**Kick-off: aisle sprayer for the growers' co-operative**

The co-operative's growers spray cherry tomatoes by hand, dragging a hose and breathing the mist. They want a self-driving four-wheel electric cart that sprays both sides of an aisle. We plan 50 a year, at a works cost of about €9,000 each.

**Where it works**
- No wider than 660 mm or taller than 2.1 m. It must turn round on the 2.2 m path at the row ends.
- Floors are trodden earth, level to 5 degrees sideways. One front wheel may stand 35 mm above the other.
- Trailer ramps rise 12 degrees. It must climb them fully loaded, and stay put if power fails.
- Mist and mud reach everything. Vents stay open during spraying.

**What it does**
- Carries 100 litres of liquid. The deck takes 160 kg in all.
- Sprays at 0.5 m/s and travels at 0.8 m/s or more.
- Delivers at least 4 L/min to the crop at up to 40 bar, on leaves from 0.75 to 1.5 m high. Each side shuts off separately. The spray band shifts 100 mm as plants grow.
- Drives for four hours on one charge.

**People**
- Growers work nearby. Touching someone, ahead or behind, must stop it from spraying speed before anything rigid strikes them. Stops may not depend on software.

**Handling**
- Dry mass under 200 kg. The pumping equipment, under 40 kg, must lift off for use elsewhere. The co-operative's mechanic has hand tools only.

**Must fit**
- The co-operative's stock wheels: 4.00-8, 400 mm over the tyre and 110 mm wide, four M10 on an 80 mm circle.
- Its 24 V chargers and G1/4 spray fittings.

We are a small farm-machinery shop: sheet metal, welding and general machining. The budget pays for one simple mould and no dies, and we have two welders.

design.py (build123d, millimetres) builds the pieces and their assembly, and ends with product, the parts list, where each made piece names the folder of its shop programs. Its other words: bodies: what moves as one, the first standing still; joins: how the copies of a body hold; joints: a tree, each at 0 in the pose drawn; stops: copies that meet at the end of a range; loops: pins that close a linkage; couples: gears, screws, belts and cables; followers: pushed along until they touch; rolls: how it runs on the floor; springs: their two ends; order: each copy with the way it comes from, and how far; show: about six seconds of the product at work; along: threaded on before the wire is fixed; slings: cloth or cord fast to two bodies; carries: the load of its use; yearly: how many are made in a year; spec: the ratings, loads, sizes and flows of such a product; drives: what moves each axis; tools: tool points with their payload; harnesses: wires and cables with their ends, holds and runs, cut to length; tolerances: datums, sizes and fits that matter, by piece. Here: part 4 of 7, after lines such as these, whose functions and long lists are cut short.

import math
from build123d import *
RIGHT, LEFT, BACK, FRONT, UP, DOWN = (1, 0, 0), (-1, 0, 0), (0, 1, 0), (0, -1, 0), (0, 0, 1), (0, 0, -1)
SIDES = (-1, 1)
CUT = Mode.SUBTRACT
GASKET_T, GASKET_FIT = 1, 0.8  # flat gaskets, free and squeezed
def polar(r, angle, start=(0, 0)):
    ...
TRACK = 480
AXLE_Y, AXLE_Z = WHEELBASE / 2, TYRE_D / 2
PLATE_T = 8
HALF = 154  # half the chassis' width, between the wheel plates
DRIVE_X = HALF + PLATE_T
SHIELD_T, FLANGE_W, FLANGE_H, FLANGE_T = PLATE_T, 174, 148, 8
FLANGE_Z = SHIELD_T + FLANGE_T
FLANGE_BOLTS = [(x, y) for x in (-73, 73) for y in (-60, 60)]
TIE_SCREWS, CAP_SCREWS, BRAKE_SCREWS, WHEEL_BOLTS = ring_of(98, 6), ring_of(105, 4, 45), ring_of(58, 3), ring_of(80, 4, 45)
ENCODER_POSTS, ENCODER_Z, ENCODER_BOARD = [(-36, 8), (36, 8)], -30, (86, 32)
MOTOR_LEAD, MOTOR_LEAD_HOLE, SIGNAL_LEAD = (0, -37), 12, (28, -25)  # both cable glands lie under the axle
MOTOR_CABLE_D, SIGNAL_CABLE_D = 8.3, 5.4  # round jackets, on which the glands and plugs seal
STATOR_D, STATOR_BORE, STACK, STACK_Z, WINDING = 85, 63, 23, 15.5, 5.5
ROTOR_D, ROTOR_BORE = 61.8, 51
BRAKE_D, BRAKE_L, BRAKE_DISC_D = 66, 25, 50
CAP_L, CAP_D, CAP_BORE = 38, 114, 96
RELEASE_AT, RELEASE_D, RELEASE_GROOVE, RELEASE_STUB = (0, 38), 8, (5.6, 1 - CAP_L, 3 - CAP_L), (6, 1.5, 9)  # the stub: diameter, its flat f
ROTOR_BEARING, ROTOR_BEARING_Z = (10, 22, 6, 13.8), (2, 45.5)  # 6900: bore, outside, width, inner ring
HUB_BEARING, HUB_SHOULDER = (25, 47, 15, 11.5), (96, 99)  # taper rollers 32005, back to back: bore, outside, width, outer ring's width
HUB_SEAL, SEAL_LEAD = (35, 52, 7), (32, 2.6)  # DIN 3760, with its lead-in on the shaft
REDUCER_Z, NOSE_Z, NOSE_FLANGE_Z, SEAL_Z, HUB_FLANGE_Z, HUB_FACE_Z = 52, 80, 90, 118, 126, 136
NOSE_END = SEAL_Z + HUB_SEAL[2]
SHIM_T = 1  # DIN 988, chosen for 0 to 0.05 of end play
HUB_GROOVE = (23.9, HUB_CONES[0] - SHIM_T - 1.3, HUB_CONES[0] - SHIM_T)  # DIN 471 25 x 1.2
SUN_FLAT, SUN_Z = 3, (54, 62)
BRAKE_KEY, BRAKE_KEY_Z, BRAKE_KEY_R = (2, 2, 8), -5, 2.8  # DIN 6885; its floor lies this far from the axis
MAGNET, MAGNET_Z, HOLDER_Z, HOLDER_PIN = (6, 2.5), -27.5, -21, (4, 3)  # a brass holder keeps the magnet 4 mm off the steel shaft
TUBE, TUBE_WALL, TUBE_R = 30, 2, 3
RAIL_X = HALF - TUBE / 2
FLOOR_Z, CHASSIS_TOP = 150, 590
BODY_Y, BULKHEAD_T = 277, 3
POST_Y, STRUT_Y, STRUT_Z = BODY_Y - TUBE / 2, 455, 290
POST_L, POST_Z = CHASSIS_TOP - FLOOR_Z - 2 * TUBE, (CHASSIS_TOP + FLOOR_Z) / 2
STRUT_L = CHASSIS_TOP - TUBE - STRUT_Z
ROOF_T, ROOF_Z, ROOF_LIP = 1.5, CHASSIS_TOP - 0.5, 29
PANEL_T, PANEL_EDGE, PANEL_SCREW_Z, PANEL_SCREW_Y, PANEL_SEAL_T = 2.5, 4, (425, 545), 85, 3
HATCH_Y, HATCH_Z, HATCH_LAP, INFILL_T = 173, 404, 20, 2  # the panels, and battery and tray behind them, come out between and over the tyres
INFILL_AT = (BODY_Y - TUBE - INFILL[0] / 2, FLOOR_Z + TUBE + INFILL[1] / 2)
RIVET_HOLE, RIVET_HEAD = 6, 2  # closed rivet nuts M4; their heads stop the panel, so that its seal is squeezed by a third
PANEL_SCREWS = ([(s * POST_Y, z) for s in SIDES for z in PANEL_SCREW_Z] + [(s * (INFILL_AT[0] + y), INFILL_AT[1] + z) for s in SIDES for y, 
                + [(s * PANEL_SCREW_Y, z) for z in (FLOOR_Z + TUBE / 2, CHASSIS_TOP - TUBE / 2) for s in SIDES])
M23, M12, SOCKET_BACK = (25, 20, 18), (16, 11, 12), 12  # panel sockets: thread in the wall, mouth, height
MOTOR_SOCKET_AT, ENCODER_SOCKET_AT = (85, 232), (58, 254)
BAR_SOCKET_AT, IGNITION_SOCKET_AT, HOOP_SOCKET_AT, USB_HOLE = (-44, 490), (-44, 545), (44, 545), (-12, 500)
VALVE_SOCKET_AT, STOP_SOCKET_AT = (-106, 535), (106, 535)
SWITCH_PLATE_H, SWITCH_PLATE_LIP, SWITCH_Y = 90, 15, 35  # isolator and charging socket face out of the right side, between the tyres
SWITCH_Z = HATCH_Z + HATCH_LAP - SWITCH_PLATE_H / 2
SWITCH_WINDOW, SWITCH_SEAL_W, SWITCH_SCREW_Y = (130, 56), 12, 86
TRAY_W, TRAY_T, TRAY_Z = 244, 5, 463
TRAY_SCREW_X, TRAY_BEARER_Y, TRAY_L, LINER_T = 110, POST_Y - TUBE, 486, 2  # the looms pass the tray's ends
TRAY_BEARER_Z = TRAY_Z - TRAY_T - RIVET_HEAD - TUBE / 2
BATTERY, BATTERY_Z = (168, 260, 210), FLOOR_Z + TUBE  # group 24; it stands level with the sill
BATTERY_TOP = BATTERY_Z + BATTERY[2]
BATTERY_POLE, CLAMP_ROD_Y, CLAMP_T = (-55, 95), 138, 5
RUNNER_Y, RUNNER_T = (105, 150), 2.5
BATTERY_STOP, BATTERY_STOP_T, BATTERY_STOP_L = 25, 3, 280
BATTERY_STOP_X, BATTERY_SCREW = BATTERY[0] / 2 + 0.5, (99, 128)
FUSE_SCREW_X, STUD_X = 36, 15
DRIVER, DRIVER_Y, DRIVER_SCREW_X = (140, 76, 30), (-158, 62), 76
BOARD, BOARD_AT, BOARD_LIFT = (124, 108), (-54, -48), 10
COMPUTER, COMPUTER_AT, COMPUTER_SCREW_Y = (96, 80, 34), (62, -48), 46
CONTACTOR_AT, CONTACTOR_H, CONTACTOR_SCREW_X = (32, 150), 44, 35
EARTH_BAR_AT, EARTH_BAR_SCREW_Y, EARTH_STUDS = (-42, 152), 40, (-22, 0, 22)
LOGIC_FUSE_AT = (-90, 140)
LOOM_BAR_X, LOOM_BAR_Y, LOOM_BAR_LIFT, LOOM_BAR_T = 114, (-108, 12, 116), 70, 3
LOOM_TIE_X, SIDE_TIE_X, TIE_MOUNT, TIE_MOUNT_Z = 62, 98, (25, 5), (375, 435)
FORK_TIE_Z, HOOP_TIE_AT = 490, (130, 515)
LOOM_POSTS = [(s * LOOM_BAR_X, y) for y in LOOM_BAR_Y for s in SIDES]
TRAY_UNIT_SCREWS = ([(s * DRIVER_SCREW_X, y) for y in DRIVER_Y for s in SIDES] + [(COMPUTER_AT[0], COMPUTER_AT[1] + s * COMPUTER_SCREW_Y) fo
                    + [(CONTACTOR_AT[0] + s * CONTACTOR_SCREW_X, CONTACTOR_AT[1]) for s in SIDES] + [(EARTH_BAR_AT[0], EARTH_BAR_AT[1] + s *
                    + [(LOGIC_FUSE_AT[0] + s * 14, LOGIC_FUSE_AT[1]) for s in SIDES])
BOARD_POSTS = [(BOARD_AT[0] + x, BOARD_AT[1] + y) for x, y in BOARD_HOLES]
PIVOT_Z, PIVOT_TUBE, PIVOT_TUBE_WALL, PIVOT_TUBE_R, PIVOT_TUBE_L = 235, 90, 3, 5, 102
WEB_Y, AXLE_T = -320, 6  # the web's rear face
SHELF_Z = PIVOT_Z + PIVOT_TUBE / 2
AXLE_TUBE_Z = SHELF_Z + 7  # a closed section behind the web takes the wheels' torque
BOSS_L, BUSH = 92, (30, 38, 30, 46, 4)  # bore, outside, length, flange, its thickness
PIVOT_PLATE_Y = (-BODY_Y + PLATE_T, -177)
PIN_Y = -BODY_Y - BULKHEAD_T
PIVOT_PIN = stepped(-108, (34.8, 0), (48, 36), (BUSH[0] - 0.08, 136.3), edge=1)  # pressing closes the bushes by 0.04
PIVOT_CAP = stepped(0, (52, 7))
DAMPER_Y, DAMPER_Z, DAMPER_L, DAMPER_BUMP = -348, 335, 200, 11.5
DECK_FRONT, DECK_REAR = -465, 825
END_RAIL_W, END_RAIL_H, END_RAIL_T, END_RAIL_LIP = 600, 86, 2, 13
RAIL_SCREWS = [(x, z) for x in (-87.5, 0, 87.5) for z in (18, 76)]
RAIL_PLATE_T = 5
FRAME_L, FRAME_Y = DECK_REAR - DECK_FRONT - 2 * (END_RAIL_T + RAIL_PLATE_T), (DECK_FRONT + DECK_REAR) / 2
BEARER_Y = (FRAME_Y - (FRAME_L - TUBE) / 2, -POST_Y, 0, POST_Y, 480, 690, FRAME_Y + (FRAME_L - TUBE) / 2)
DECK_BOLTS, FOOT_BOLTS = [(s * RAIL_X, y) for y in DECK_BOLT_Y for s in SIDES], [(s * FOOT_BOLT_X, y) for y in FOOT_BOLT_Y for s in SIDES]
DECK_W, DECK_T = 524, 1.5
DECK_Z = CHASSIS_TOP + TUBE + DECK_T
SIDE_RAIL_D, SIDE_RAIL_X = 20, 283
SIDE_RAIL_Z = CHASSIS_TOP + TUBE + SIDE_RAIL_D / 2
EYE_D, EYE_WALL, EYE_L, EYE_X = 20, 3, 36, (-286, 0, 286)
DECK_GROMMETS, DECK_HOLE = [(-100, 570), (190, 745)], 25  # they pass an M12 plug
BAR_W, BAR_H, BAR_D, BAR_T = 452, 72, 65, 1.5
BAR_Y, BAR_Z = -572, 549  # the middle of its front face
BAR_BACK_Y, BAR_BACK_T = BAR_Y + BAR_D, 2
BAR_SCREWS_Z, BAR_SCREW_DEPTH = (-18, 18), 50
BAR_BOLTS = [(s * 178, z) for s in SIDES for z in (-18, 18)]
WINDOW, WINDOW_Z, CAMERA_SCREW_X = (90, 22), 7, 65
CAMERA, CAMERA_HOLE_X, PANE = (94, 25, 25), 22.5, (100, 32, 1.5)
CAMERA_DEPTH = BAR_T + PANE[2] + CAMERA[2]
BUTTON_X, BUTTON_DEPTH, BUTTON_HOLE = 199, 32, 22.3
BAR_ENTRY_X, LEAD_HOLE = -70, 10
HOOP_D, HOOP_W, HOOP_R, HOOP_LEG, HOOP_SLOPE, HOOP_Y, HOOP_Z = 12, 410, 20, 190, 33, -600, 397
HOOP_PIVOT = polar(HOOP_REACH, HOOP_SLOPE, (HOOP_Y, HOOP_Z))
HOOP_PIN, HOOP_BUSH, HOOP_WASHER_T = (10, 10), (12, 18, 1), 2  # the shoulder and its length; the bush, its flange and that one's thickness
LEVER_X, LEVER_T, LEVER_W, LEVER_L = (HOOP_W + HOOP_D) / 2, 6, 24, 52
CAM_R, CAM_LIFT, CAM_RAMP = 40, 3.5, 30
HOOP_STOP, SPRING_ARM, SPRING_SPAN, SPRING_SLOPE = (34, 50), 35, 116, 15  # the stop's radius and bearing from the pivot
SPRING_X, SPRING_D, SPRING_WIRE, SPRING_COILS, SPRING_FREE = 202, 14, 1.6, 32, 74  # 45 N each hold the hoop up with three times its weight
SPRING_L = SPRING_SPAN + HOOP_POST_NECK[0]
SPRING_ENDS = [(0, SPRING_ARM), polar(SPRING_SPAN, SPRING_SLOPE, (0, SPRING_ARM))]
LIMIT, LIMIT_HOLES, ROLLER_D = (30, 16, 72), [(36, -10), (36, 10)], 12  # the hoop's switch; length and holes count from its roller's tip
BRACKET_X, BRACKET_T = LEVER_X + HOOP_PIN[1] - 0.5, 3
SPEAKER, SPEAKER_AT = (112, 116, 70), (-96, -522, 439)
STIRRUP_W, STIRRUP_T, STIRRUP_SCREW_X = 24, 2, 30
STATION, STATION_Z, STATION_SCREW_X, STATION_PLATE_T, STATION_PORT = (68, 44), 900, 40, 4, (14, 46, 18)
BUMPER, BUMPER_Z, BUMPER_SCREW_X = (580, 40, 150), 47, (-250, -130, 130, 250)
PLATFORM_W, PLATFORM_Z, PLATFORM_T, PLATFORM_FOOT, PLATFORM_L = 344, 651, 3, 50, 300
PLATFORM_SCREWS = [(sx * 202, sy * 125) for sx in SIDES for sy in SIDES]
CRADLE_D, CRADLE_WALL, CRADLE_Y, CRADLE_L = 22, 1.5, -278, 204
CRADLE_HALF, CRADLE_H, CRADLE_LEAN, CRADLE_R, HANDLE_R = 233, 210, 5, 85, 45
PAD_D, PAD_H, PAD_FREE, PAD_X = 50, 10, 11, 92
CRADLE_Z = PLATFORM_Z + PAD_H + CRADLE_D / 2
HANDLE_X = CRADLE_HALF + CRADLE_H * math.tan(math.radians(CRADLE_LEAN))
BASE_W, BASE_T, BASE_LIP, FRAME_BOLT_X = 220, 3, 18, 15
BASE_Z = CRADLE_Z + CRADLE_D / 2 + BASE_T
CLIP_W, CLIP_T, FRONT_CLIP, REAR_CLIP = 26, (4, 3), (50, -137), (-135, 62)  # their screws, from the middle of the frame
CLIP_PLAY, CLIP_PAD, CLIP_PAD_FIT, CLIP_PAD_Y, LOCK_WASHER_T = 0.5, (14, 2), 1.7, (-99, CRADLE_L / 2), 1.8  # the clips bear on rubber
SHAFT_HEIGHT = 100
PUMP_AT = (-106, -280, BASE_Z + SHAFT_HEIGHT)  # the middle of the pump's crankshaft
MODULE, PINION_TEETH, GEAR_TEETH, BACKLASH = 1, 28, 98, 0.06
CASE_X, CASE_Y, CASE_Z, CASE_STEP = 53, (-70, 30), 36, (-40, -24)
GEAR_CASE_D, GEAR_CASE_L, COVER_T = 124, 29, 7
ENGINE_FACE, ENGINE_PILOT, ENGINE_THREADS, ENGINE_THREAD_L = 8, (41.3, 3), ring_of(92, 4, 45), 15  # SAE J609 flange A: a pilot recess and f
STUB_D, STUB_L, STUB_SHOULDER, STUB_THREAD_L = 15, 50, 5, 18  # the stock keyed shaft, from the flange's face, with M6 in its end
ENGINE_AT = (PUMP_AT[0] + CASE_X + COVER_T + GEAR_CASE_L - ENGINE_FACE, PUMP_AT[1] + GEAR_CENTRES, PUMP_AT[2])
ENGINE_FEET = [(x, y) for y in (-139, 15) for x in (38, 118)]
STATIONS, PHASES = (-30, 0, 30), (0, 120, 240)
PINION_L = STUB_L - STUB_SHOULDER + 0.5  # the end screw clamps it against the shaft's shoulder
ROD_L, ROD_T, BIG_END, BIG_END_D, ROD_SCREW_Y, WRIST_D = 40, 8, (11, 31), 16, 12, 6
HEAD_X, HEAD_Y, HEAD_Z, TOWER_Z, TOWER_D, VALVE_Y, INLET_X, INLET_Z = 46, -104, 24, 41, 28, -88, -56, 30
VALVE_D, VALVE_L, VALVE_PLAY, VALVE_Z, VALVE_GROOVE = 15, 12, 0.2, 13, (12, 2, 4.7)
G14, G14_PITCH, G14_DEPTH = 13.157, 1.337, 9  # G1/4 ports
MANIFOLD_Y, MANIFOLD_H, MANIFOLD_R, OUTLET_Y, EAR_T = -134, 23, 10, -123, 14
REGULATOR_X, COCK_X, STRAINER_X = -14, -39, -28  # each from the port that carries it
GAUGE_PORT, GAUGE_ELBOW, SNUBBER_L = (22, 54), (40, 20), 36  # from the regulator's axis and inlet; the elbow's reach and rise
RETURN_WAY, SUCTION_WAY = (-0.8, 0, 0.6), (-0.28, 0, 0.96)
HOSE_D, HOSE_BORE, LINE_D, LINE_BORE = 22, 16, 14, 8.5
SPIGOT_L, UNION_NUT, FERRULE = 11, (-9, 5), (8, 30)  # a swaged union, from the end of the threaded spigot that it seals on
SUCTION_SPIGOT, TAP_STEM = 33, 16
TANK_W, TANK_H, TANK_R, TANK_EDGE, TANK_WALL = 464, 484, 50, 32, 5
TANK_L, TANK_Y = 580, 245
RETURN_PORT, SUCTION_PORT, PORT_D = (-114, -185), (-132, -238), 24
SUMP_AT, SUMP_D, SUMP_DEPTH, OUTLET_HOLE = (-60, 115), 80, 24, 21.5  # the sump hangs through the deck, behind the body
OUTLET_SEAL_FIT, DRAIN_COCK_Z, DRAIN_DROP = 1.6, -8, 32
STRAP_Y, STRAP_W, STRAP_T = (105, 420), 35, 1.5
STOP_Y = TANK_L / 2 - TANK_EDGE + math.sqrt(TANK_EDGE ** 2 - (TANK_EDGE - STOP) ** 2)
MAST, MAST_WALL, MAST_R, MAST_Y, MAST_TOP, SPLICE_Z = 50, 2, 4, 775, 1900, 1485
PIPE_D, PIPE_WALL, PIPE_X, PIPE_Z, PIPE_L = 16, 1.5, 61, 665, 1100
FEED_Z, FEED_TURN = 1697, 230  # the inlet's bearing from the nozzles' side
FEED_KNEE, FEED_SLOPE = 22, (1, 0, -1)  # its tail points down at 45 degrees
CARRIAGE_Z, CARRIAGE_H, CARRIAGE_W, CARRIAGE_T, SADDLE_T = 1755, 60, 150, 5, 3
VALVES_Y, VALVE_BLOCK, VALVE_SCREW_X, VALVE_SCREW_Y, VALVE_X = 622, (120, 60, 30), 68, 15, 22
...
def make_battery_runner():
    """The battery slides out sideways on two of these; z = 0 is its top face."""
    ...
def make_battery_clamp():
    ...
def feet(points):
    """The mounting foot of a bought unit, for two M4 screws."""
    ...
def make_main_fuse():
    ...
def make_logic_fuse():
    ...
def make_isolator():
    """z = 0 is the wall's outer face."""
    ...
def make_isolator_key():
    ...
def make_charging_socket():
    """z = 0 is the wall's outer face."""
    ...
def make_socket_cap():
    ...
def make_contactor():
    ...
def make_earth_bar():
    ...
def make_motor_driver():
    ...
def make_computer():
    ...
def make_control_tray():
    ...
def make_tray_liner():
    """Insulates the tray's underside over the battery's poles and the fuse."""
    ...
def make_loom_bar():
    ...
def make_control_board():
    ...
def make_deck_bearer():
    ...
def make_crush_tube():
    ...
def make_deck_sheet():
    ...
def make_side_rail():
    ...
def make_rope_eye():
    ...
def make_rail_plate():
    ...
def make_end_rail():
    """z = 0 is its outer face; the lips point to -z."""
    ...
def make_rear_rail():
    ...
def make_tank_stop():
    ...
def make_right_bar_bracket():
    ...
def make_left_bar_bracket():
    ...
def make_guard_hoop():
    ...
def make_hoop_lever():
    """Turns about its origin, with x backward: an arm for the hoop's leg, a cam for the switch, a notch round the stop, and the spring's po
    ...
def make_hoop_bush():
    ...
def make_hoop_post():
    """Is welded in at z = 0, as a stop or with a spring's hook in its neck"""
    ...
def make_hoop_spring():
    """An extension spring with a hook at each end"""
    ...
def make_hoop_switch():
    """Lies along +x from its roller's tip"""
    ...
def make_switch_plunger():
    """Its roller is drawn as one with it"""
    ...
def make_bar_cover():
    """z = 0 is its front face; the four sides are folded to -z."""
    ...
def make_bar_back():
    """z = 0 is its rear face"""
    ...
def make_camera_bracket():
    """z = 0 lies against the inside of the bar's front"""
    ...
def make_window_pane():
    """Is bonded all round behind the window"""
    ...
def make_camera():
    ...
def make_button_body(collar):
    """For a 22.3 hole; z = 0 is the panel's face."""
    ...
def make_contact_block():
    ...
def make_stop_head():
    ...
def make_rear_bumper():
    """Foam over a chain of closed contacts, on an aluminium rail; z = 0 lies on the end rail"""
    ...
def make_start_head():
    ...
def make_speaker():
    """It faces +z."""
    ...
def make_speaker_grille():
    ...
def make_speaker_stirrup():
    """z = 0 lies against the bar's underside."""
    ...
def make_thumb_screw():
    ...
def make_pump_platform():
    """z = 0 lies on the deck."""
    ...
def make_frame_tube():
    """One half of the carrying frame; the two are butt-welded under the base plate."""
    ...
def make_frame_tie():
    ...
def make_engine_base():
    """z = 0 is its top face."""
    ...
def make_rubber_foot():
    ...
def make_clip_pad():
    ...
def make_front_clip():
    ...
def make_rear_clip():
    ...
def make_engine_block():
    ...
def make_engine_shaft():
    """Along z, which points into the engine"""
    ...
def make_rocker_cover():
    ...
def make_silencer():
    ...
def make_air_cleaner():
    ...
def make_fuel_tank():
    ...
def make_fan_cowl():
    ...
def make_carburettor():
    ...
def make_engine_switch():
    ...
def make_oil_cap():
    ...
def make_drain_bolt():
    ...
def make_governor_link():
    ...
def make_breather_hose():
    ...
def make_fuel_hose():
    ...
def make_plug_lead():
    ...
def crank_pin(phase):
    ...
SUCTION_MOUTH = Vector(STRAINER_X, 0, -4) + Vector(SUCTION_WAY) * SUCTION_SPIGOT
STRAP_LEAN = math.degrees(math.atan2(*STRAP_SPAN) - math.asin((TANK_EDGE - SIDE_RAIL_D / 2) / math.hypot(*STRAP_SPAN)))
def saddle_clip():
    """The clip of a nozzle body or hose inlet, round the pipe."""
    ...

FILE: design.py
def make_pipe_inlet():
    with BuildPart() as inlet:
        saddle_clip()
        rod(14, (9, 0, 0), (FEED_KNEE, 0, 0))
        with Locations(at(FEED_KNEE, up=FEED_SLOPE)):
            Sphere(7.5)
            disc(13, 0, FERRULE[0])
            swage(LINE_D, LINE_BORE, *FERRULE)
            disc(5.5, -2, FERRULE[1], CUT)
        disc(PIPE_D, -12, 12, CUT)
        rod(6, (0, 0, 0), (FEED_KNEE + 2, 0, 0), CUT)
    return inlet.part


def make_valve_block():
    """Two solenoid valves on one inlet, drawn open, with a port for the air chamber"""
    w, l, h = VALVE_BLOCK
    with BuildPart() as valves:
        block(-w / 2, w / 2, -l / 2, l / 2, 0, h, 4, Axis.Z)
        feet([(-VALVE_SCREW_X, VALVE_SCREW_Y), (VALVE_SCREW_X, VALVE_SCREW_Y)])
        rod(G14, (-w / 2, -14, 15), (-w / 2 - SPIGOT_L, -14, 15))
        rod(6, (-w / 2 - SPIGOT_L, -14, 15), (w / 2, -14, 15), CUT)
        rod(G14, (w / 2 - G14_DEPTH, -14, 15), (w / 2, -14, 15), CUT)
        for s in SIDES:
            rod(G14, (s * VALVE_X, 19, h), (s * VALVE_X, 19, h + SPIGOT_L))
            rod(10, (s * VALVE_X, COIL_Y, h), (s * VALVE_X, COIL_Y, h + COIL_H))  # armature tube
            holes(6, [(s * VALVE_X, 19)], 11, h + SPIGOT_L)
            rod(5, (s * VALVE_X, -14, 15), (s * VALVE_X, 19, 15), CUT)
    return valves.part


def make_valve_coil():
    with BuildPart() as coil:
        block(-15, 15, -15, 15, 0, 38, 6, Axis.Z)
        hexagon(14, 38, COIL_H)
        disc(10, 0, COIL_H, CUT)
    return coil.part


def make_air_chamber():
    with BuildPart() as chamber:
        turned([(G14, -7), (G14, 0), (19, 0), (19, 16), (28, 22), (28, 100), (16, 108)], [(6, -7), (6, 22), (24, 26), (24, 98), (0, 104), (0, 108)])
    return chamber.part


# ---------------------------------------------------------------- Places

def on_wall(x, z, end):
    """On the outer face of the front (-1) or rear (1) bulkhead."""
    return at(x, end * (BODY_Y + BULKHEAD_T), z, (0, end, 0))


CORNERS = [(sx, sy) for sy in SIDES for sx in SIDES]
WHEELS = ["front left", "front right", "rear left", "rear right"]
DRIVES = [at(sx * HALF, sy * AXLE_Y, AXLE_Z, (sx, 0, 0), (0, sx, 0)) for sx, sy in CORNERS]
BAR, BAR_BACK = at(0, BAR_Y, BAR_Z, FRONT), at(0, BAR_BACK_Y, BAR_Z, FRONT)
BUTTONS = [at(s * BUTTON_X, BAR_Y + BUTTON_DEPTH, BAR_Z + BAR_H / 2) for s in SIDES]
END_RAILS = [at(0, DECK_FRONT, CHASSIS_TOP, FRONT), at(0, DECK_REAR, CHASSIS_TOP, BACK, LEFT)]
SWITCH_PLATE = at(HALF, 0, SWITCH_Z, RIGHT, BACK)
ISOLATOR, CHARGER = [SWITCH_PLATE * at(s * SWITCH_Y) for s in SIDES]
POLES = [at(BATTERY_POLE[0], s * BATTERY_POLE[1], BATTERY_TOP) * Rot(0, 0, turn) for s, turn in zip(SIDES, (30, 90))]

MOTOR_SOCKETS, ENCODER_SOCKETS = [[on_wall(sx * x, z, sy) for sx, sy in CORNERS] for x, z in (MOTOR_SOCKET_AT, ENCODER_SOCKET_AT)]
SIGNAL_SOCKETS = ENCODER_SOCKETS[::2] + [on_wall(*BAR_SOCKET_AT, -1), on_wall(*STOP_SOCKET_AT, 1)]
OUTPUT_SOCKETS, HOOP_SOCKET = [on_wall(*IGNITION_SOCKET_AT, -1), on_wall(*VALVE_SOCKET_AT, 1)], on_wall(*HOOP_SOCKET_AT, -1)
TIE_MOUNTS = ([at(sx * MOTOR_SOCKET_AT[0], sy * BODY_Y, z, (0, -sy, 0)) for sx, sy in CORNERS for z in TIE_MOUNT_Z]
              + [at(s * MOTOR_SOCKET_AT[0], -BODY_Y, FORK_TIE_Z, BACK) for s in SIDES] + [on_wall(*HOOP_TIE_AT, -1) * Rot(0, 0, 90)])
HOOP_AXIS = at(0, *HOOP_PIVOT, RIGHT, BACK)
HOOP_SWITCH = HOOP_AXIS * at(CAM_R, 0, BRACKET_X - LIMIT[1] / 2)
HOOP_SPRINGS = [HOOP_AXIS * at(*SPRING_ENDS[0], s * SPRING_X, (*polar(1, SPRING_SLOPE), 0), (*polar(1, SPRING_SLOPE + 90), 0)) * at(z=(SPRING_SPAN - SPRING_L) / 2) for s in SIDES]
REAR_STOP = at(0, MAST_Y + MAST / 2 + STATION_PLATE_T, STATION_Z, BACK)
PUMP, ENGINE, TANK = at(*PUMP_AT), at(*ENGINE_AT), at(0, TANK_Y, DECK_Z)
CRANK = at(*PUMP_AT, RIGHT, FRONT)
ENGINE_SHAFT = at(*ENGINE_AT, RIGHT, FRONT) * Rot(0, 0, 180 / PINION_TEETH)
PINION = ENGINE_SHAFT * at(z=ENGINE_FACE - STUB_SHOULDER - PINION_L)
PUMP_FLANGE = PUMP * at(CASE_X, 0, 0, RIGHT, BACK)
GEAR_CASE = PUMP_FLANGE * at(z=COVER_T)
BIG_ENDS = [Vector(PUMP_AT) + (x, -crank_pin(phase)[0], -crank_pin(phase)[1]) for x, phase in zip(STATIONS, PHASES)]
WRISTS = [Vector(p.X, p.Y - math.sqrt(ROD_L ** 2 - (p.Z - PUMP_AT[2]) ** 2), PUMP_AT[2]) for p in BIG_ENDS]
RODS = [at(*p, RIGHT, tuple(q - p)) for p, q in zip(BIG_ENDS, WRISTS)]
REGULATOR, STRAINER = PUMP * at(-HEAD_X, OUTLET_Y), PUMP * at(INLET_X, VALVE_Y, INLET_Z)
COCK, ELBOW = REGULATOR * at(2 * REGULATOR_X), REGULATOR * at(REGULATOR_X, *GAUGE_PORT)
GAUGE = ELBOW * at(0, *GAUGE_ELBOW) * at(z=SNUBBER_L)
SPRAY_PIPES = [at(0, MAST_Y) * Rot(0, 0, turn) * at(PIPE_X) for turn in (180, 0)]
CLAMPS = [(s, (0, 0, s), (s, 0, 0)) for s in SIDES]  # the left clamps are turned over
CARRIAGE = at(0, MAST_Y + MAST / 2, CARRIAGE_Z, FRONT)
VALVES = at(0, VALVES_Y, DECK_Z)
RETURN_RISE, SUCTION_RISE = 52, 17
RETURN_ELBOW, SUCTION_ELBOW = TANK * at(*RETURN_PORT, TANK_H) * Rot(0, 0, 220), TANK * at(*SUCTION_PORT, TANK_H) * Rot(0, 0, 205)
INLETS = [pipe * at(z=FEED_Z) * Rot(0, 0, FEED_TURN) for pipe in SPRAY_PIPES]
SUMP = TANK * at(*SUMP_AT, -SUMP_DEPTH)
DRAIN_COCK = SUMP * at(z=DRAIN_COCK_Z)
DRAIN_TAP, STRAINER_TAP = DRAIN_COCK * at(-TAP_STEM, 0, -DRAIN_DROP, LEFT, BACK), STRAINER * at(STRAINER_X, TAP_STEM + 2, 0, BACK)
SUCTION_UNION = STRAINER * at(*SUCTION_MOUTH, SUCTION_WAY, BACK)
UNIONS = [COCK * at(COCK_X, 11 + SPIGOT_L, 0, BACK, UP), VALVES * at(-VALVE_BLOCK[0] / 2 - SPIGOT_L, -14, 15, LEFT, BACK), *[VALVES * at(s * VALVE_X, 19, VALVE_BLOCK[2] + SPIGOT_L, along=BACK) for s in SIDES]]
FRAME_TIE = at(-CRADLE_HALF, CRADLE_Y - CRADLE_L / 2, CRADLE_Z) * Rot(0, -CRADLE_LEAN, 0) * at(z=82)


def spot(place, x=0, y=0, z=0):
    """Where a point of a placed piece lies in the product."""
    return tuple((place * Pos(x, y, z)).position)


def tail(place, root, way, start, end):
    """The two ends of the straight length of hose on a tail."""
    return [spot(place, *(Vector(root) + Vector(way) * s)) for s in (start, end)]


def swaged(union):
    return tail(union, (0, 0, 0), UP, FERRULE[0] + 2.5, FERRULE[1] + 2)


# The pressure hoses keep an inner radius of four diameters, and the mast hoses' bows hold the carriage's travel
HOSE_TIE, MAST_TIE = at(-226, -80, 1131, (0.42, 0.85, 0.31), (0.9, -0.445, 0)), at(0, MAST_Y, 1214)
RETURN_HOSE = (tail(REGULATOR, (REGULATOR_X, 0, 58), RETURN_WAY, 24, 48) + [(-252, -362, 935), (-278, -280, 1016), (-270, -170, 1092)]
               + [spot(HOSE_TIE, -HOSE_D / 2)] + tail(RETURN_ELBOW, (0, 0, RETURN_RISE), RIGHT, 40, 14))
SUCTION_HOSE = (swaged(SUCTION_UNION) + [(-228, -346, 930), (-249, -255, 1012), (-245, -165, 1090)]
                + [spot(HOSE_TIE, HOSE_D / 2)] + tail(SUCTION_ELBOW, (0, 0, SUCTION_RISE), RIGHT, 38, 14))
DELIVERY_HOSE = swaged(UNIONS[0]) + [(-218, -280, 778), (-212, -180, 752), (-236, -90, 708), (-248, 0, 655), (-249, 120, 631), (-249, 300, 630), (-246, 470, 631), (-200, 574, 635)] + swaged(UNIONS[1])[::-1]
LEFT_HOSE = (swaged(UNIONS[2]) + [(-60, 660, 772), (-150, 738, 836), (-126, 822, 925), (-22, 820, 1055), spot(MAST_TIE, 12, 32), (2, 817, 1485), (-8, 823, 1575)]
             + swaged(INLETS[0] * at(FEED_KNEE, up=FEED_SLOPE))[::-1])
RIGHT_HOSE = (swaged(UNIONS[3]) + [(64, 645, 775), (166, 660, 868), (130, 705, 985), (4, 724, 1090), spot(MAST_TIE, -12, -32), (1, 738, 1480), (8, 727, 1575)]
              + swaged(INLETS[1] * at(FEED_KNEE, up=FEED_SLOPE))[::-1])
DRAIN_TIE = at(-RAIL_X, 640, CHASSIS_TOP - TUBE - HOSE_D / 2, FRONT)
DRAIN_HOSE = tail(DRAIN_COCK, (0, 0, -DRAIN_DROP), BACK, 20, 44) + [(-95, 510, 551), spot(DRAIN_TIE, z=20), spot(DRAIN_TIE, z=-10), (-RAIL_X, 770, 470), (-RAIL_X, 780, 440)]  # it ends over a bucket


def clip_on(start, end):
    way = (Vector(end) - Vector(start)).normalized()
    return Location(Plane(Vector(start) + way * 8, z_dir=way))


def in_drives(z, points=((0, 0),), up=UP):
    return [drive * at(x, y, z, up) for drive in DRIVES for x, y in points]


def on_tray(points, z=0):
    return [at(x, y, TRAY_Z + z) for x, y in points]


if __name__ == "__main__":
    def each(piece, places):
        return [place * piece for place in places]

    wheel_z, rail_z, bearer_z = TRACK / 2 - HALF, CHASSIS_TOP - TUBE / 2, CHASSIS_TOP + TUBE / 2
    outside_y, bar_bottom, damper_top, mast_back = BODY_Y + BULKHEAD_T, BAR_Z - BAR_H / 2, DAMPER_Z + DAMPER_L, MAST_Y + MAST / 2
    hub_bearings = [drive * at(z=z, up=up) for drive in DRIVES for z, up in zip(HUB_SHOULDER, (DOWN, UP))]
    panels = [at(s * (HALF + RIVET_HEAD), 0, CHASSIS_TOP, (s, 0, 0), (0, s, 0)) for s in SIDES]
    panel_nuts = [at(s * HALF, y, z, (s, 0, 0)) for s in SIDES for y, z in PANEL_SCREWS]
    switch_nuts = [SWITCH_PLATE * at(s * SWITCH_SCREW_Y) for s in SIDES]
    battery_screws = [at(sx * BATTERY_SCREW[0], sy * BATTERY_SCREW[1], BATTERY_Z) for sx, sy in CORNERS]
    frame_bolts = [at(sx * FRAME_BOLT_X, CRADLE_Y + sy * CRADLE_L / 2) for sx, sy in CORNERS]
    hoop_ends = [HOOP_AXIS * at(up=(0, 0, s)) for s in SIDES]
    hoop_posts = [(SPRING_ENDS[0], LEVER_X + LEVER_T), (SPRING_ENDS[1], BRACKET_X + BRACKET_T), (polar(*HOOP_STOP), BRACKET_X + BRACKET_T)]
    on_clips = [at(x, CRADLE_Y + y, PLATFORM_Z + t) for (x, y), t in zip((FRONT_CLIP, REAR_CLIP), CLIP_T)]
    squeezed = at(z=-(GASKET_T + GASKET_FIT) / 2)  # a gasket under a face
    cartridges = [PUMP * at(x, VALVE_Y, VALVE_Z + VALVE_L, DOWN) for x in STATIONS] + [PUMP * at(x, HEAD_Y, 0, FRONT) for x in STATIONS]
    lean = math.radians(STRAP_LEAN)
    ratchet = at(-SIDE_RAIL_X, 0, SIDE_RAIL_Z, (-math.cos(lean), 0, math.sin(lean)), FRONT) * at(0, 320, SIDE_RAIL_D / 2 + STRAP_T)

    assembly = Compound(children=[
        at(z=FLOOR_Z - 2) * make_floor(),  # Floor-1
        *each(make_bottom_rail(), [at(s * RAIL_X, 0, FLOOR_Z + TUBE / 2, BACK, (s, 0, 0)) for s in SIDES]),  # Bottom rail
        *each(make_top_rail(), [at(s * RAIL_X, FRAME_Y, rail_z, BACK, (s, 0, 0)) for s in SIDES]),  # Top rail
        *each(make_post(), [at(sx * RAIL_X, sy * POST_Y, POST_Z, UP, (sx, 0, 0)) for sx, sy in CORNERS]),  # Post
        *each(make_tray_bearer(), [at(0, s * TRAY_BEARER_Y, TRAY_BEARER_Z, RIGHT, UP) for s in SIDES]),  # Tray bearer
        *each(make_rear_strut(), [at(s * RAIL_X, STRUT_Y, STRUT_Z + STRUT_L / 2) for s in SIDES]),  # Rear strut
        at(0, STRUT_Y, STRUT_Z + TUBE / 2, RIGHT, UP) * make_rear_tie(),  # Rear tie-1
        at(0, -BODY_Y, PIVOT_Z, FRONT) * make_front_bulkhead(),  # Front bulkhead-1
        at(0, outside_y, PIVOT_Z, FRONT) * make_rear_bulkhead(),  # Rear bulkhead-1
        *each(make_pivot_plate(), [at(0, y, PIVOT_Z, FRONT) for y in PIVOT_PLATE_Y]),  # Pivot plate
        at(0, PIN_Y, PIVOT_Z, FRONT) * make_pivot_pin(),  # Pivot pin-1
        *each(make_rear_wheel_plate(), [at(x, AXLE_Y, AXLE_Z, LEFT, FRONT) for x in (-HALF, DRIVE_X)]),  # Rear wheel plate
        at(z=ROOF_Z) * make_body_roof(),  # Body roof-1
        panels[0] * make_side_panel(),  # Side panel-1
        panels[1] * make_switch_panel(),  # Switch panel-1
        SWITCH_PLATE * make_switch_plate(),  # Switch plate-1
        SWITCH_PLATE * at(z=RIVET_HEAD - PANEL_SEAL_T) * make_switch_seal(),  # Switch seal-1
        *each(make_panel_seal(), [panel * at(z=-PANEL_SEAL_T) for panel in panels]),  # Panel seal
        *each(make_side_infill(), [at(sx * (HALF - INFILL_T), sy * INFILL_AT[0], INFILL_AT[1], (sx, 0, 0), (0, sy, 0)) for sx, sy in CORNERS]),  # Side infill
        *each(make_rivet_nut(), panel_nuts + on_tray([(sx * TRAY_SCREW_X, sy * TRAY_BEARER_Y) for sx, sy in CORNERS], -TRAY_T - RIVET_HEAD) + switch_nuts),  # Rivet nut
        *each(make_button_screw(4, 16), [nut * at(z=RIVET_HEAD + PANEL_T) for nut in panel_nuts + switch_nuts]),  # Panel screw
        *each(make_damper_lug(), [at(s * x, DAMPER_Y, damper_top, (s, 0, 0), (0, -s, 0)) for s in SIDES for x in (HALF - TUBE - AXLE_T, HALF)]),  # Damper lug

        *each(make_damper_lug(), [at(s * (HALF - TUBE - AXLE_T), DAMPER_Y, DAMPER_Z, (s, 0, 0), (0, s, 0)) for s in SIDES]),  # Damper lug
        at(0, WEB_Y - PIVOT_TUBE_L / 2, PIVOT_Z, FRONT) * make_pivot_tube(),  # Pivot tube-1
        *each(make_pivot_web(), [at(0, WEB_Y - y, PIVOT_Z, FRONT) for y in (10, BOSS_L - 16)]),  # Pivot web
        at(0, WEB_Y, PIVOT_Z, FRONT) * make_pivot_boss(),  # Pivot boss-1
        *each(make_axle_shelf(), [at(s * HALF, WEB_Y, SHELF_Z - AXLE_T / 2, up, along) for s, up, along in CLAMPS]),  # Axle shelf
        at(0, WEB_Y, SHELF_Z, FRONT) * make_axle_web(),  # Axle web-1
        at(0, WEB_Y + TUBE / 2, AXLE_TUBE_Z, RIGHT, UP) * make_axle_tube(),  # Axle tube-1
        at(-PLATE_T / 2, WEB_Y - AXLE_T, SHELF_Z, RIGHT, BACK) * make_axle_rib(),  # Axle rib-1
        *each(make_front_wheel_plate(), [at(x, -AXLE_Y, AXLE_Z, RIGHT, BACK) for x in (-DRIVE_X, HALF)]),  # Front wheel plate
        *each(make_pivot_bush(), [at(0, WEB_Y, PIVOT_Z, BACK), at(0, WEB_Y - BOSS_L, PIVOT_Z, FRONT)]),  # Pivot bush
        at(0, PIN_Y - PIVOT_PIN[-1][1], PIVOT_Z, FRONT) * make_pivot_cap(),  # Pivot cap-1
        at(0, PIN_Y - PIVOT_PIN[-1][1] - PIVOT_CAP[-1][1], PIVOT_Z, FRONT) * make_sunk_screw(10, 25),  # Pivot screw-1
        *each(make_damper_body(), [at(s * RAIL_X, DAMPER_Y, damper_top) for s in SIDES]),  # Damper body
        *each(make_damper_rod(), [at(s * RAIL_X, DAMPER_Y, DAMPER_Z) for s in SIDES]),  # Damper rod
        *each(make_damper_ball(), [at(s * RAIL_X, DAMPER_Y, z, RIGHT) for z in (damper_top, DAMPER_Z) for s in SIDES]),  # Damper ball
        *each(make_hex_bolt(8, 55), [at(s * x, DAMPER_Y, z, (s, 0, 0)) for x, z in ((HALF + AXLE_T, damper_top), (DRIVE_X, DAMPER_Z)) for s in SIDES]),  # Damper bolt
        *each(make_lock_nut(8), [at(s * (HALF - TUBE - AXLE_T), DAMPER_Y, z, (-s, 0, 0)) for z in (damper_top, DAMPER_Z) for s in SIDES]),  # Damper nut

        *each(make_end_shield(), in_drives(0)),  # End shield
        *each(make_motor_flange(), in_drives(SHIELD_T)),  # Motor flange
        *each(make_motor_housing(), in_drives(0)),  # Motor housing
        *each(make_stator(), in_drives(STACK_Z)),  # Motor stator
        *each(make_windings(), in_drives(STACK_Z)),  # Motor windings
        *each(make_round(ROTOR_D, -2, STACK + 2, ROTOR_BORE), in_drives(STACK_Z)),  # Motor rotor
        *each(make_rotor_shaft(), in_drives(0)),  # Rotor shaft
        *each(make_inner_ring(ROTOR_BEARING), [drive * at(z=z) for drive in DRIVES for z in ROTOR_BEARING_Z]),  # Rotor bearing inner ring
        *each(make_outer_ring(ROTOR_BEARING), [drive * at(z=z) for drive in DRIVES for z in ROTOR_BEARING_Z]),  # Rotor bearing outer ring
        *each(make_reducer_case(), in_drives(REDUCER_Z)),  # Reducer case
        *each(make_reducer_sun(), in_drives(SUN_Z[0])),  # Reducer sun
        *each(make_reducer_carrier(), in_drives(REDUCER_Z)),  # Reducer carrier
        *each(make_bearing_housing(), in_drives(0)),  # Bearing housing
        *each(make_taper_cone(), hub_bearings),  # Hub bearing inner ring
        *each(make_taper_cup(), hub_bearings),  # Hub bearing outer ring
        *each(make_lip_seal(*HUB_SEAL), in_drives(NOSE_END, up=DOWN)),  # Hub seal
        *each(make_hub_shaft(), in_drives(0)),  # Hub shaft
        *each(make_round(35, 0, SHIM_T, 25.1), in_drives(HUB_GROOVE[2])),  # Hub shim
        *each(make_circlip(HUB_GROOVE[0], 30, 1.2), in_drives(HUB_GROOVE[2] - 1.25)),  # Hub circlip
        *each(make_sunk_screw(5, 30), in_drives(0, TIE_SCREWS, DOWN)),  # Tie screw
        *each(make_cap_screw(5, 50), in_drives(NOSE_FLANGE_Z, TIE_SCREWS)),  # Reducer screw
        *each(make_key(BRAKE_KEY), [drive * at(BRAKE_KEY_R, 0, BRAKE_KEY_Z, RIGHT, UP) for drive in DRIVES]),  # Brake key
        *each(make_brake_body(), in_drives(0)),  # Brake body
        *each(make_brake_disc(), in_drives(0)),  # Brake disc
        *each(make_brake_release(), in_drives(0, [RELEASE_AT])),  # Brake release
        *each(make_o_ring(RELEASE_GROOVE[0], 1.5), in_drives(sum(RELEASE_GROOVE[1:]) / 2, [RELEASE_AT])),  # Release O-ring
        *each(make_release_knob(), in_drives(-CAP_L - 1, [RELEASE_AT])),  # Release knob
        *each(make_lead_bush(), in_drives(0, [MOTOR_LEAD])),  # Lead bush
        *each(make_button_screw(3, 30), in_drives(-BRAKE_L, BRAKE_SCREWS, DOWN)),  # Brake screw
        *each(make_magnet_holder(), in_drives(0)),  # Magnet holder
        *each(make_round(MAGNET[0], 0, MAGNET[1]), in_drives(MAGNET_Z)),  # Encoder magnet
        *each(make_standoff(-ENCODER_Z), in_drives(0, ENCODER_POSTS, DOWN)),  # Encoder standoff
        *each(make_encoder_board(), in_drives(ENCODER_Z - 1.6)),  # Encoder board
        *each(make_button_screw(3, 6), in_drives(ENCODER_Z - 1.6, ENCODER_POSTS, DOWN)),  # Encoder screw
        *each(make_drive_cover(), in_drives(0)),  # Drive cover
        *each(make_cover_gasket(), [drive * squeezed for drive in DRIVES]),  # Cover gasket
        *each(make_cap_screw(4, 45), in_drives(-CAP_L, CAP_SCREWS, DOWN)),  # Cover screw
        *each(make_cable_gland(MOTOR_CABLE_D), in_drives(-CAP_L, [MOTOR_LEAD], DOWN)),  # Motor gland
        *each(make_cable_gland(SIGNAL_CABLE_D), in_drives(-CAP_L, [SIGNAL_LEAD], DOWN)),  # Encoder gland
        *each(make_panel_socket(*M23), MOTOR_SOCKETS[::2]),  # Motor socket
        *each(make_panel_socket(*M23), MOTOR_SOCKETS[1::2]),  # Right motor socket
        *each(make_nut(M23[0], 30, 5), MOTOR_SOCKETS),  # Motor socket nut
        *each(make_panel_socket(*M12), SIGNAL_SOCKETS),  # Signal socket
        *each(make_panel_socket(*M12), ENCODER_SOCKETS[1::2]),  # Right signal socket
        HOOP_SOCKET * make_panel_socket(*M12),  # Hoop socket-1
        *each(make_panel_socket(*M12), OUTPUT_SOCKETS),  # Output socket
        *each(make_nut(M12[0], 19, 5), SIGNAL_SOCKETS + ENCODER_SOCKETS[1::2] + OUTPUT_SOCKETS + [HOOP_SOCKET]),  # Small socket nut
        *each(make_tie_mount(), TIE_MOUNTS),  # Tie mount
        *each(make_cable_gland(4), [on_wall(*USB_HOLE, -1), BAR_BACK * at(0, WINDOW_Z, up=DOWN)]),  # Split gland
        *each(make_nut(16, 22, 5), [on_wall(*USB_HOLE, -1) * at(z=-BULKHEAD_T, up=DOWN), BAR_BACK * at(0, WINDOW_Z, BAR_BACK_T), BAR_BACK * at(BAR_ENTRY_X, 0, BAR_BACK_T)]),  # Gland nut
        *each(make_hex_bolt(8, 30), in_drives(FLANGE_Z, FLANGE_BOLTS)),  # Drive bolt
        *each(make_lock_nut(8), in_drives(0, FLANGE_BOLTS, DOWN)),  # Drive nut
        *each(make_rim(), in_drives(wheel_z)),  # Rim
        *each(make_tyre(), [at(sx * TRACK / 2, sy * AXLE_Y, AXLE_Z, RIGHT, BACK) for sx, sy in CORNERS]),  # Tyre
        *each(make_hex_bolt(10, 16), in_drives(HUB_FACE_Z + 3, WHEEL_BOLTS)),  # Wheel bolt

        *each(make_battery_runner(), [at(z=BATTERY_Z, along=(s, 0, 0)) for s in SIDES]),  # Battery runner
        at(z=BATTERY_Z) * make_battery(),  # Battery-1
        *each(make_clinch_nut(6), [at(0, s * CLAMP_ROD_Y, BATTERY_Z - RUNNER_T, DOWN) for s in SIDES] + [screw * at(z=-RUNNER_T, up=DOWN) for screw in battery_screws]),  # Runner nut
        *each(make_battery_stop(), [at(s * BATTERY_STOP_X, 0, BATTERY_Z, (0, -s, 0), (s, 0, 0)) for s in SIDES]),  # Battery stop
        *each(make_cap_screw(6, 12), [screw * at(z=BATTERY_STOP_T) for screw in battery_screws]),  # Battery stop screw
        POLES[0] * make_pole_cover(),  # Plus pole cover-1
        POLES[1] * make_pole_cover(),  # Minus pole cover-1
        *each(make_round(6, -235, 0), [at(0, s * CLAMP_ROD_Y, BATTERY_TOP + 15) for s in SIDES]),  # Clamp rod
        at(z=BATTERY_TOP, along=BACK) * make_battery_clamp(),  # Battery clamp-1
        *each(make_lock_nut(6), [at(0, s * CLAMP_ROD_Y, BATTERY_TOP + CLAMP_T) for s in SIDES]),  # Clamp nut
        at(z=BATTERY_TOP + CLAMP_T, along=BACK) * make_main_fuse(),  # Main fuse-1
        *each(make_button_screw(4, 8), [at(0, s * FUSE_SCREW_X, BATTERY_TOP + CLAMP_T + 4) for s in SIDES]),  # Fuse screw
        ISOLATOR * make_isolator(),  # Isolator-1
        ISOLATOR * make_isolator_key(),  # Isolator key-1
        ISOLATOR * make_nut(22, 27, 5),  # Isolator nut-1
        CHARGER * make_charging_socket(),  # Charging socket-1
        CHARGER * make_nut(22, 27, 5),  # Socket nut-1
        CHARGER * make_socket_cap(),  # Socket cap-1
        at(z=TRAY_Z - TRAY_T) * make_control_tray(),  # Control tray-1
        at(z=TRAY_Z - TRAY_T - LINER_T) * make_tray_liner(),  # Tray liner-1
        *each(make_button_screw(4, 16), on_tray([(sx * TRAY_SCREW_X, sy * TRAY_BEARER_Y) for sx, sy in CORNERS])),  # Tray screw
        *each(make_motor_driver(), on_tray([(0, y) for y in DRIVER_Y])),  # Motor driver
        at(*COMPUTER_AT, TRAY_Z) * make_computer(),  # Computer-1
        at(*CONTACTOR_AT, TRAY_Z) * make_contactor(),  # Contactor-1
        at(*EARTH_BAR_AT, TRAY_Z) * make_earth_bar(),  # Minus busbar-1
        at(*LOGIC_FUSE_AT, TRAY_Z) * make_logic_fuse(),  # Logic fuse-1
        *each(make_button_screw(4, 10), on_tray(TRAY_UNIT_SCREWS, 4)),  # Unit screw
        *each(make_standoff(BOARD_LIFT), on_tray(BOARD_POSTS)),  # Board standoff
        at(*BOARD_AT, TRAY_Z + BOARD_LIFT) * make_control_board(),  # Control board-1
        *each(make_button_screw(3, 6), on_tray(BOARD_POSTS, BOARD_LIFT + 1.6)),  # Board screw
        *each(make_standoff(LOOM_BAR_LIFT, 4), on_tray(LOOM_POSTS)),  # Loom standoff
        *each(make_loom_bar(), on_tray([(0, y) for y in LOOM_BAR_Y], LOOM_BAR_LIFT)),  # Loom bar
        *each(make_button_screw(4, 8), on_tray(LOOM_POSTS, LOOM_BAR_LIFT + LOOM_BAR_T)),  # Loom screw

        *each(make_deck_bearer(), [at(0, y, bearer_z, RIGHT, BACK) for y in BEARER_Y]),  # Deck bearer
        at(0, FRAME_Y, DECK_Z - DECK_T) * make_deck_sheet(),  # Deck sheet-1

        *each(make_side_rail(), [at(s * SIDE_RAIL_X, FRAME_Y, SIDE_RAIL_Z, BACK) for s in SIDES]),  # Side rail
        *each(make_rope_eye(), [rail * at(x, -EYE_D / 2, -EYE_L / 2) for rail in END_RAILS for x in EYE_X]),  # Rope eye
        *each(make_rail_plate(), [rail * at(z=-END_RAIL_T - RAIL_PLATE_T) for rail in END_RAILS]),  # Rail plate
        END_RAILS[0] * make_end_rail(),  # End rail-1
        END_RAILS[1] * make_rear_rail(),  # Rear rail-1
        END_RAILS[1] * at(0, BUMPER_Z) * make_rear_bumper(),  # Rear bumper-1
        *each(make_button_screw(4, 8), [END_RAILS[1] * at(x, BUMPER_Z, -END_RAIL_T, DOWN) for x in BUMPER_SCREW_X]),  # Bumper screw
        *each(make_button_screw(4, 6), [rail * at(x, y) for rail in END_RAILS for x, y in RAIL_SCREWS]),  # Rail screw
        *each(make_tank_stop(), [at(0, TANK_Y + s * STOP_Y, DECK_Z, (s, 0, 0), (0, s, 0)) for s in SIDES]),  # Tank stop
        *each(make_hex_bolt(8, 75), [at(x, y, DECK_Z) for x, y in DECK_BOLTS]),  # Deck bolt
        *each(make_lock_nut(8), [at(x, y, CHASSIS_TOP - TUBE, DOWN) for x, y in DECK_BOLTS]),  # Deck nut
        *each(make_crush_tube(), [at(x, y, rail_z) for x, y in DECK_BOLTS] + [at(x, y, bearer_z) for x, y in DECK_BOLTS + FOOT_BOLTS]),  # Crush tube
        *each(make_grommet(DECK_HOLE, 18, DECK_T), [at(x, y, DECK_Z - DECK_T) for x, y in DECK_GROMMETS]),  # Deck grommet

        at(-BRACKET_X, BAR_BACK_Y, BAR_Z) * make_left_bar_bracket(),  # Left bar bracket-1
        at(BRACKET_X, BAR_BACK_Y, BAR_Z) * make_right_bar_bracket(),  # Right bar bracket-1
        at(0, HOOP_Y, HOOP_Z) * Rot(HOOP_SLOPE, 0, 0) * make_guard_hoop(),  # Guard hoop-1
        *each(make_hoop_lever(), [HOOP_AXIS * at(z=z) for z in (-LEVER_X - LEVER_T, LEVER_X)]),  # Hoop lever
        *each(make_hoop_post(), [HOOP_AXIS * at(*point, s * x, (0, 0, -s)) for point, x in hoop_posts for s in SIDES]),  # Hoop post
        *each(make_hoop_bush(), [side * at(z=LEVER_X + LEVER_T) for side in hoop_ends]),  # Hoop bush
        *each(make_round(20, 0, HOOP_WASHER_T, 10.5), [side * at(z=BRACKET_X - HOOP_WASHER_T - 0.3) for side in hoop_ends]),  # Hoop washer
        *each(make_shoulder_screw(), [side * at(z=BRACKET_X, up=DOWN) for side in hoop_ends]),  # Hoop screw
        *each(make_lock_nut(8), [side * at(z=BRACKET_X + BRACKET_T) for side in hoop_ends]),  # Hoop nut
        *each(make_hoop_spring(), HOOP_SPRINGS),  # Hoop spring
        HOOP_SWITCH * make_hoop_switch(),  # Hoop switch-1
        HOOP_SWITCH * make_switch_plunger(),  # Switch plunger-1
        *each(make_cap_screw(4, 25), [HOOP_SWITCH * at(x, y, -LIMIT[1] / 2, DOWN) for x, y in LIMIT_HOLES]),  # Switch screw
        *each(make_lock_nut(4), [HOOP_SWITCH * at(x, y, LIMIT[1] / 2 + BRACKET_T) for x, y in LIMIT_HOLES]),  # Switch nut
        BAR * make_bar_cover(),  # Bar cover-1
        BAR_BACK * make_bar_back(),  # Bar back-1
        *each(make_clinch_nut(6), [BAR_BACK * at(x, y, BAR_BACK_T) for x, y in BAR_BOLTS]),  # Bar nut
        *each(make_cap_screw(6, 10), [BAR_BACK * at(x, y, -BRACKET_T, DOWN) for x, y in BAR_BOLTS]),  # Bar bolt
        *each(make_clinch_nut(4), [BAR * at(s * (BAR_W / 2 - BAR_T - BAR_BACK_T), y, -BAR_SCREW_DEPTH, (-s, 0, 0)) for s in SIDES for y in BAR_SCREWS_Z]),  # Bar end nut
        *each(make_button_screw(4, 6), [BAR * at(s * BAR_W / 2, y, -BAR_SCREW_DEPTH, (s, 0, 0)) for s in SIDES for y in BAR_SCREWS_Z]),  # Bar end screw
        at(*SPEAKER_AT[:2], bar_bottom) * make_grommet(LEAD_HOLE, 5, BAR_T),  # Lead grommet-1
        BAR_BACK * at(BAR_ENTRY_X, up=DOWN) * make_cable_gland(6.5),  # Signal gland-1
        BAR * at(0, WINDOW_Z, -BAR_T) * make_window_pane(),  # Window pane-1
        BAR * at(0, WINDOW_Z, -BAR_T - PANE[2]) * make_camera(),  # Depth camera-1
        BAR * at(0, WINDOW_Z, -BAR_T) * make_camera_bracket(),  # Camera bracket-1
        *each(make_button_screw(3, 6), [BAR * at(s * CAMERA_HOLE_X, WINDOW_Z, -BAR_T - CAMERA_DEPTH, DOWN) for s in SIDES]),  # Camera screw
        *each(make_clinch_nut(4), [BAR * at(s * CAMERA_SCREW_X, WINDOW_Z, -2 * BAR_T, DOWN) for s in SIDES]),  # Window nut
        *each(make_button_screw(4, 8), [BAR * at(s * CAMERA_SCREW_X, WINDOW_Z) for s in SIDES]),  # Window screw
        BUTTONS[0] * make_button_body(7),  # Start button body-1
        BUTTONS[0] * make_start_head(),  # Start button head-1
        BUTTONS[0] * at(z=-BAR_T, up=DOWN) * make_nut(22, 27, 5),  # Start button nut-1
        BUTTONS[0] * make_contact_block(),  # Start button contacts-1
        BUTTONS[1] * make_button_body(17),  # Stop button body-1
        BUTTONS[1] * make_stop_head(),  # Stop button head-1
        BUTTONS[1] * at(z=-BAR_T, up=DOWN) * make_nut(22, 27, 5),  # Stop button nut-1
        BUTTONS[1] * make_contact_block(),  # Stop button contacts-1
        at(*SPEAKER_AT[:2], bar_bottom) * make_speaker_stirrup(),  # Speaker stirrup-1
        *each(make_clinch_nut(4), [at(SPEAKER_AT[0] + s * STIRRUP_SCREW_X, SPEAKER_AT[1], bar_bottom + BAR_T) for s in SIDES]),  # Stirrup nut
        *each(make_button_screw(4, 8), [at(SPEAKER_AT[0] + s * STIRRUP_SCREW_X, SPEAKER_AT[1], bar_bottom - STIRRUP_T, DOWN) for s in SIDES]),  # Stirrup screw
        at(*SPEAKER_AT, FRONT) * make_speaker(),  # Loudspeaker-1
        at(*SPEAKER_AT, FRONT) * at(z=SPEAKER[2] / 2 - 2) * make_speaker_grille(),  # Speaker grille-1
        *each(make_thumb_screw(), [at(*SPEAKER_AT, (s, 0, 0)) * at(z=SPEAKER[0] / 2 + STIRRUP_T) for s in SIDES]),  # Thumb screw

        at(0, CRADLE_Y, DECK_Z) * make_pump_platform(),  # Pump platform-1
        *each(make_clinch_nut(6), [at(x, CRADLE_Y + y, DECK_Z - DECK_T, DOWN) for x, y in PLATFORM_SCREWS]),  # Platform nut
        *each(make_hex_bolt(6, 12), [at(x, CRADLE_Y + y, DECK_Z + PLATFORM_T) for x, y in PLATFORM_SCREWS]),  # Platform bolt
        *each(make_frame_tube(), [at(0, CRADLE_Y, CRADLE_Z, UP, (s, 0, 0)) for s in SIDES]),  # Frame tube
        at(0, CRADLE_Y, BASE_Z) * make_engine_base(),  # Engine base-1
        *each(make_round(30, -55, 55, CRADLE_D), [at(s * HANDLE_X, CRADLE_Y, CRADLE_Z + CRADLE_H, BACK) for s in SIDES]),  # Grip
        *each(make_rubber_foot(), [at(sx * PAD_X, CRADLE_Y + sy * CRADLE_L / 2, PLATFORM_Z) for sx, sy in CORNERS]),  # Rubber foot
        *each(make_button_screw(6, 40), [at(sx * PAD_X, CRADLE_Y + sy * CRADLE_L / 2, PLATFORM_Z + 5, DOWN) for sx, sy in CORNERS]),  # Foot screw
        *each(make_lock_nut(6), [at(sx * PAD_X, CRADLE_Y + sy * CRADLE_L / 2, BASE_Z) for sx, sy in CORNERS]),  # Foot nut
        *each(make_hex_bolt(6, 35), [bolt * at(z=CRADLE_Z - CRADLE_D / 2, up=DOWN) for bolt in frame_bolts]),  # Frame bolt
        *each(make_lock_nut(6), [bolt * at(z=BASE_Z) for bolt in frame_bolts]),  # Frame nut
        at(FRONT_CLIP[0], CRADLE_Y + FRONT_CLIP[1], PLATFORM_Z) * make_front_clip(),  # Front clip-1
        at(REAR_CLIP[0], CRADLE_Y + REAR_CLIP[1], PLATFORM_Z) * make_rear_clip(),  # Rear clip-1
        *each(make_clinch_nut(6), [at(x, CRADLE_Y + y, PLATFORM_Z - PLATFORM_T, DOWN) for x, y in (FRONT_CLIP, REAR_CLIP)]),  # Clip nut
        *each(make_clip_pad(), [at(x, CRADLE_Y + y, z + CLIP_PAD_FIT) for (x, _), y, z in zip((FRONT_CLIP, REAR_CLIP), CLIP_PAD_Y, (BASE_Z, BASE_Z - BASE_T))]),  # Clip pad
        *each(make_round(10.8, 0, LOCK_WASHER_T, 6.5), on_clips),  # Lock washer
        on_clips[0] * at(z=LOCK_WASHER_T) * make_cap_screw(6, 16),  # Clip screw-1
        on_clips[1] * at(z=LOCK_WASHER_T) * make_star_knob(32, 6, 16),  # Clip knob-1
        FRAME_TIE * make_frame_tie(),  # Frame tie-1

        ENGINE * make_engine_block(),  # Engine block-1
        ENGINE_SHAFT * make_engine_shaft(),  # Engine shaft-1
        ENGINE * make_rocker_cover(),  # Rocker cover-1
        ENGINE * make_silencer(),  # Silencer-1
        ENGINE * make_air_cleaner(),  # Air cleaner-1
        ENGINE * make_fuel_tank(),  # Fuel tank-1
        ENGINE * make_fan_cowl(),  # Fan cowl-1
        ENGINE * make_carburettor(),  # Carburettor-1
        ENGINE * make_engine_switch(),  # Engine switch-1
        ENGINE * make_oil_cap(),  # Oil cap-1
        ENGINE * make_drain_bolt(),  # Oil drain-1
        ENGINE * make_plug_lead(),  # Plug lead-1
        ENGINE * make_governor_link(),  # Governor link-1
        ENGINE * make_breather_hose(),  # Breather hose-1
        ENGINE * make_fuel_hose(),  # Fuel hose-1
        *each(make_hex_bolt(8, 25), [ENGINE * at(x, y, -SHAFT_HEIGHT - BASE_T, DOWN) for x, y in ENGINE_FEET]),  # Engine bolt
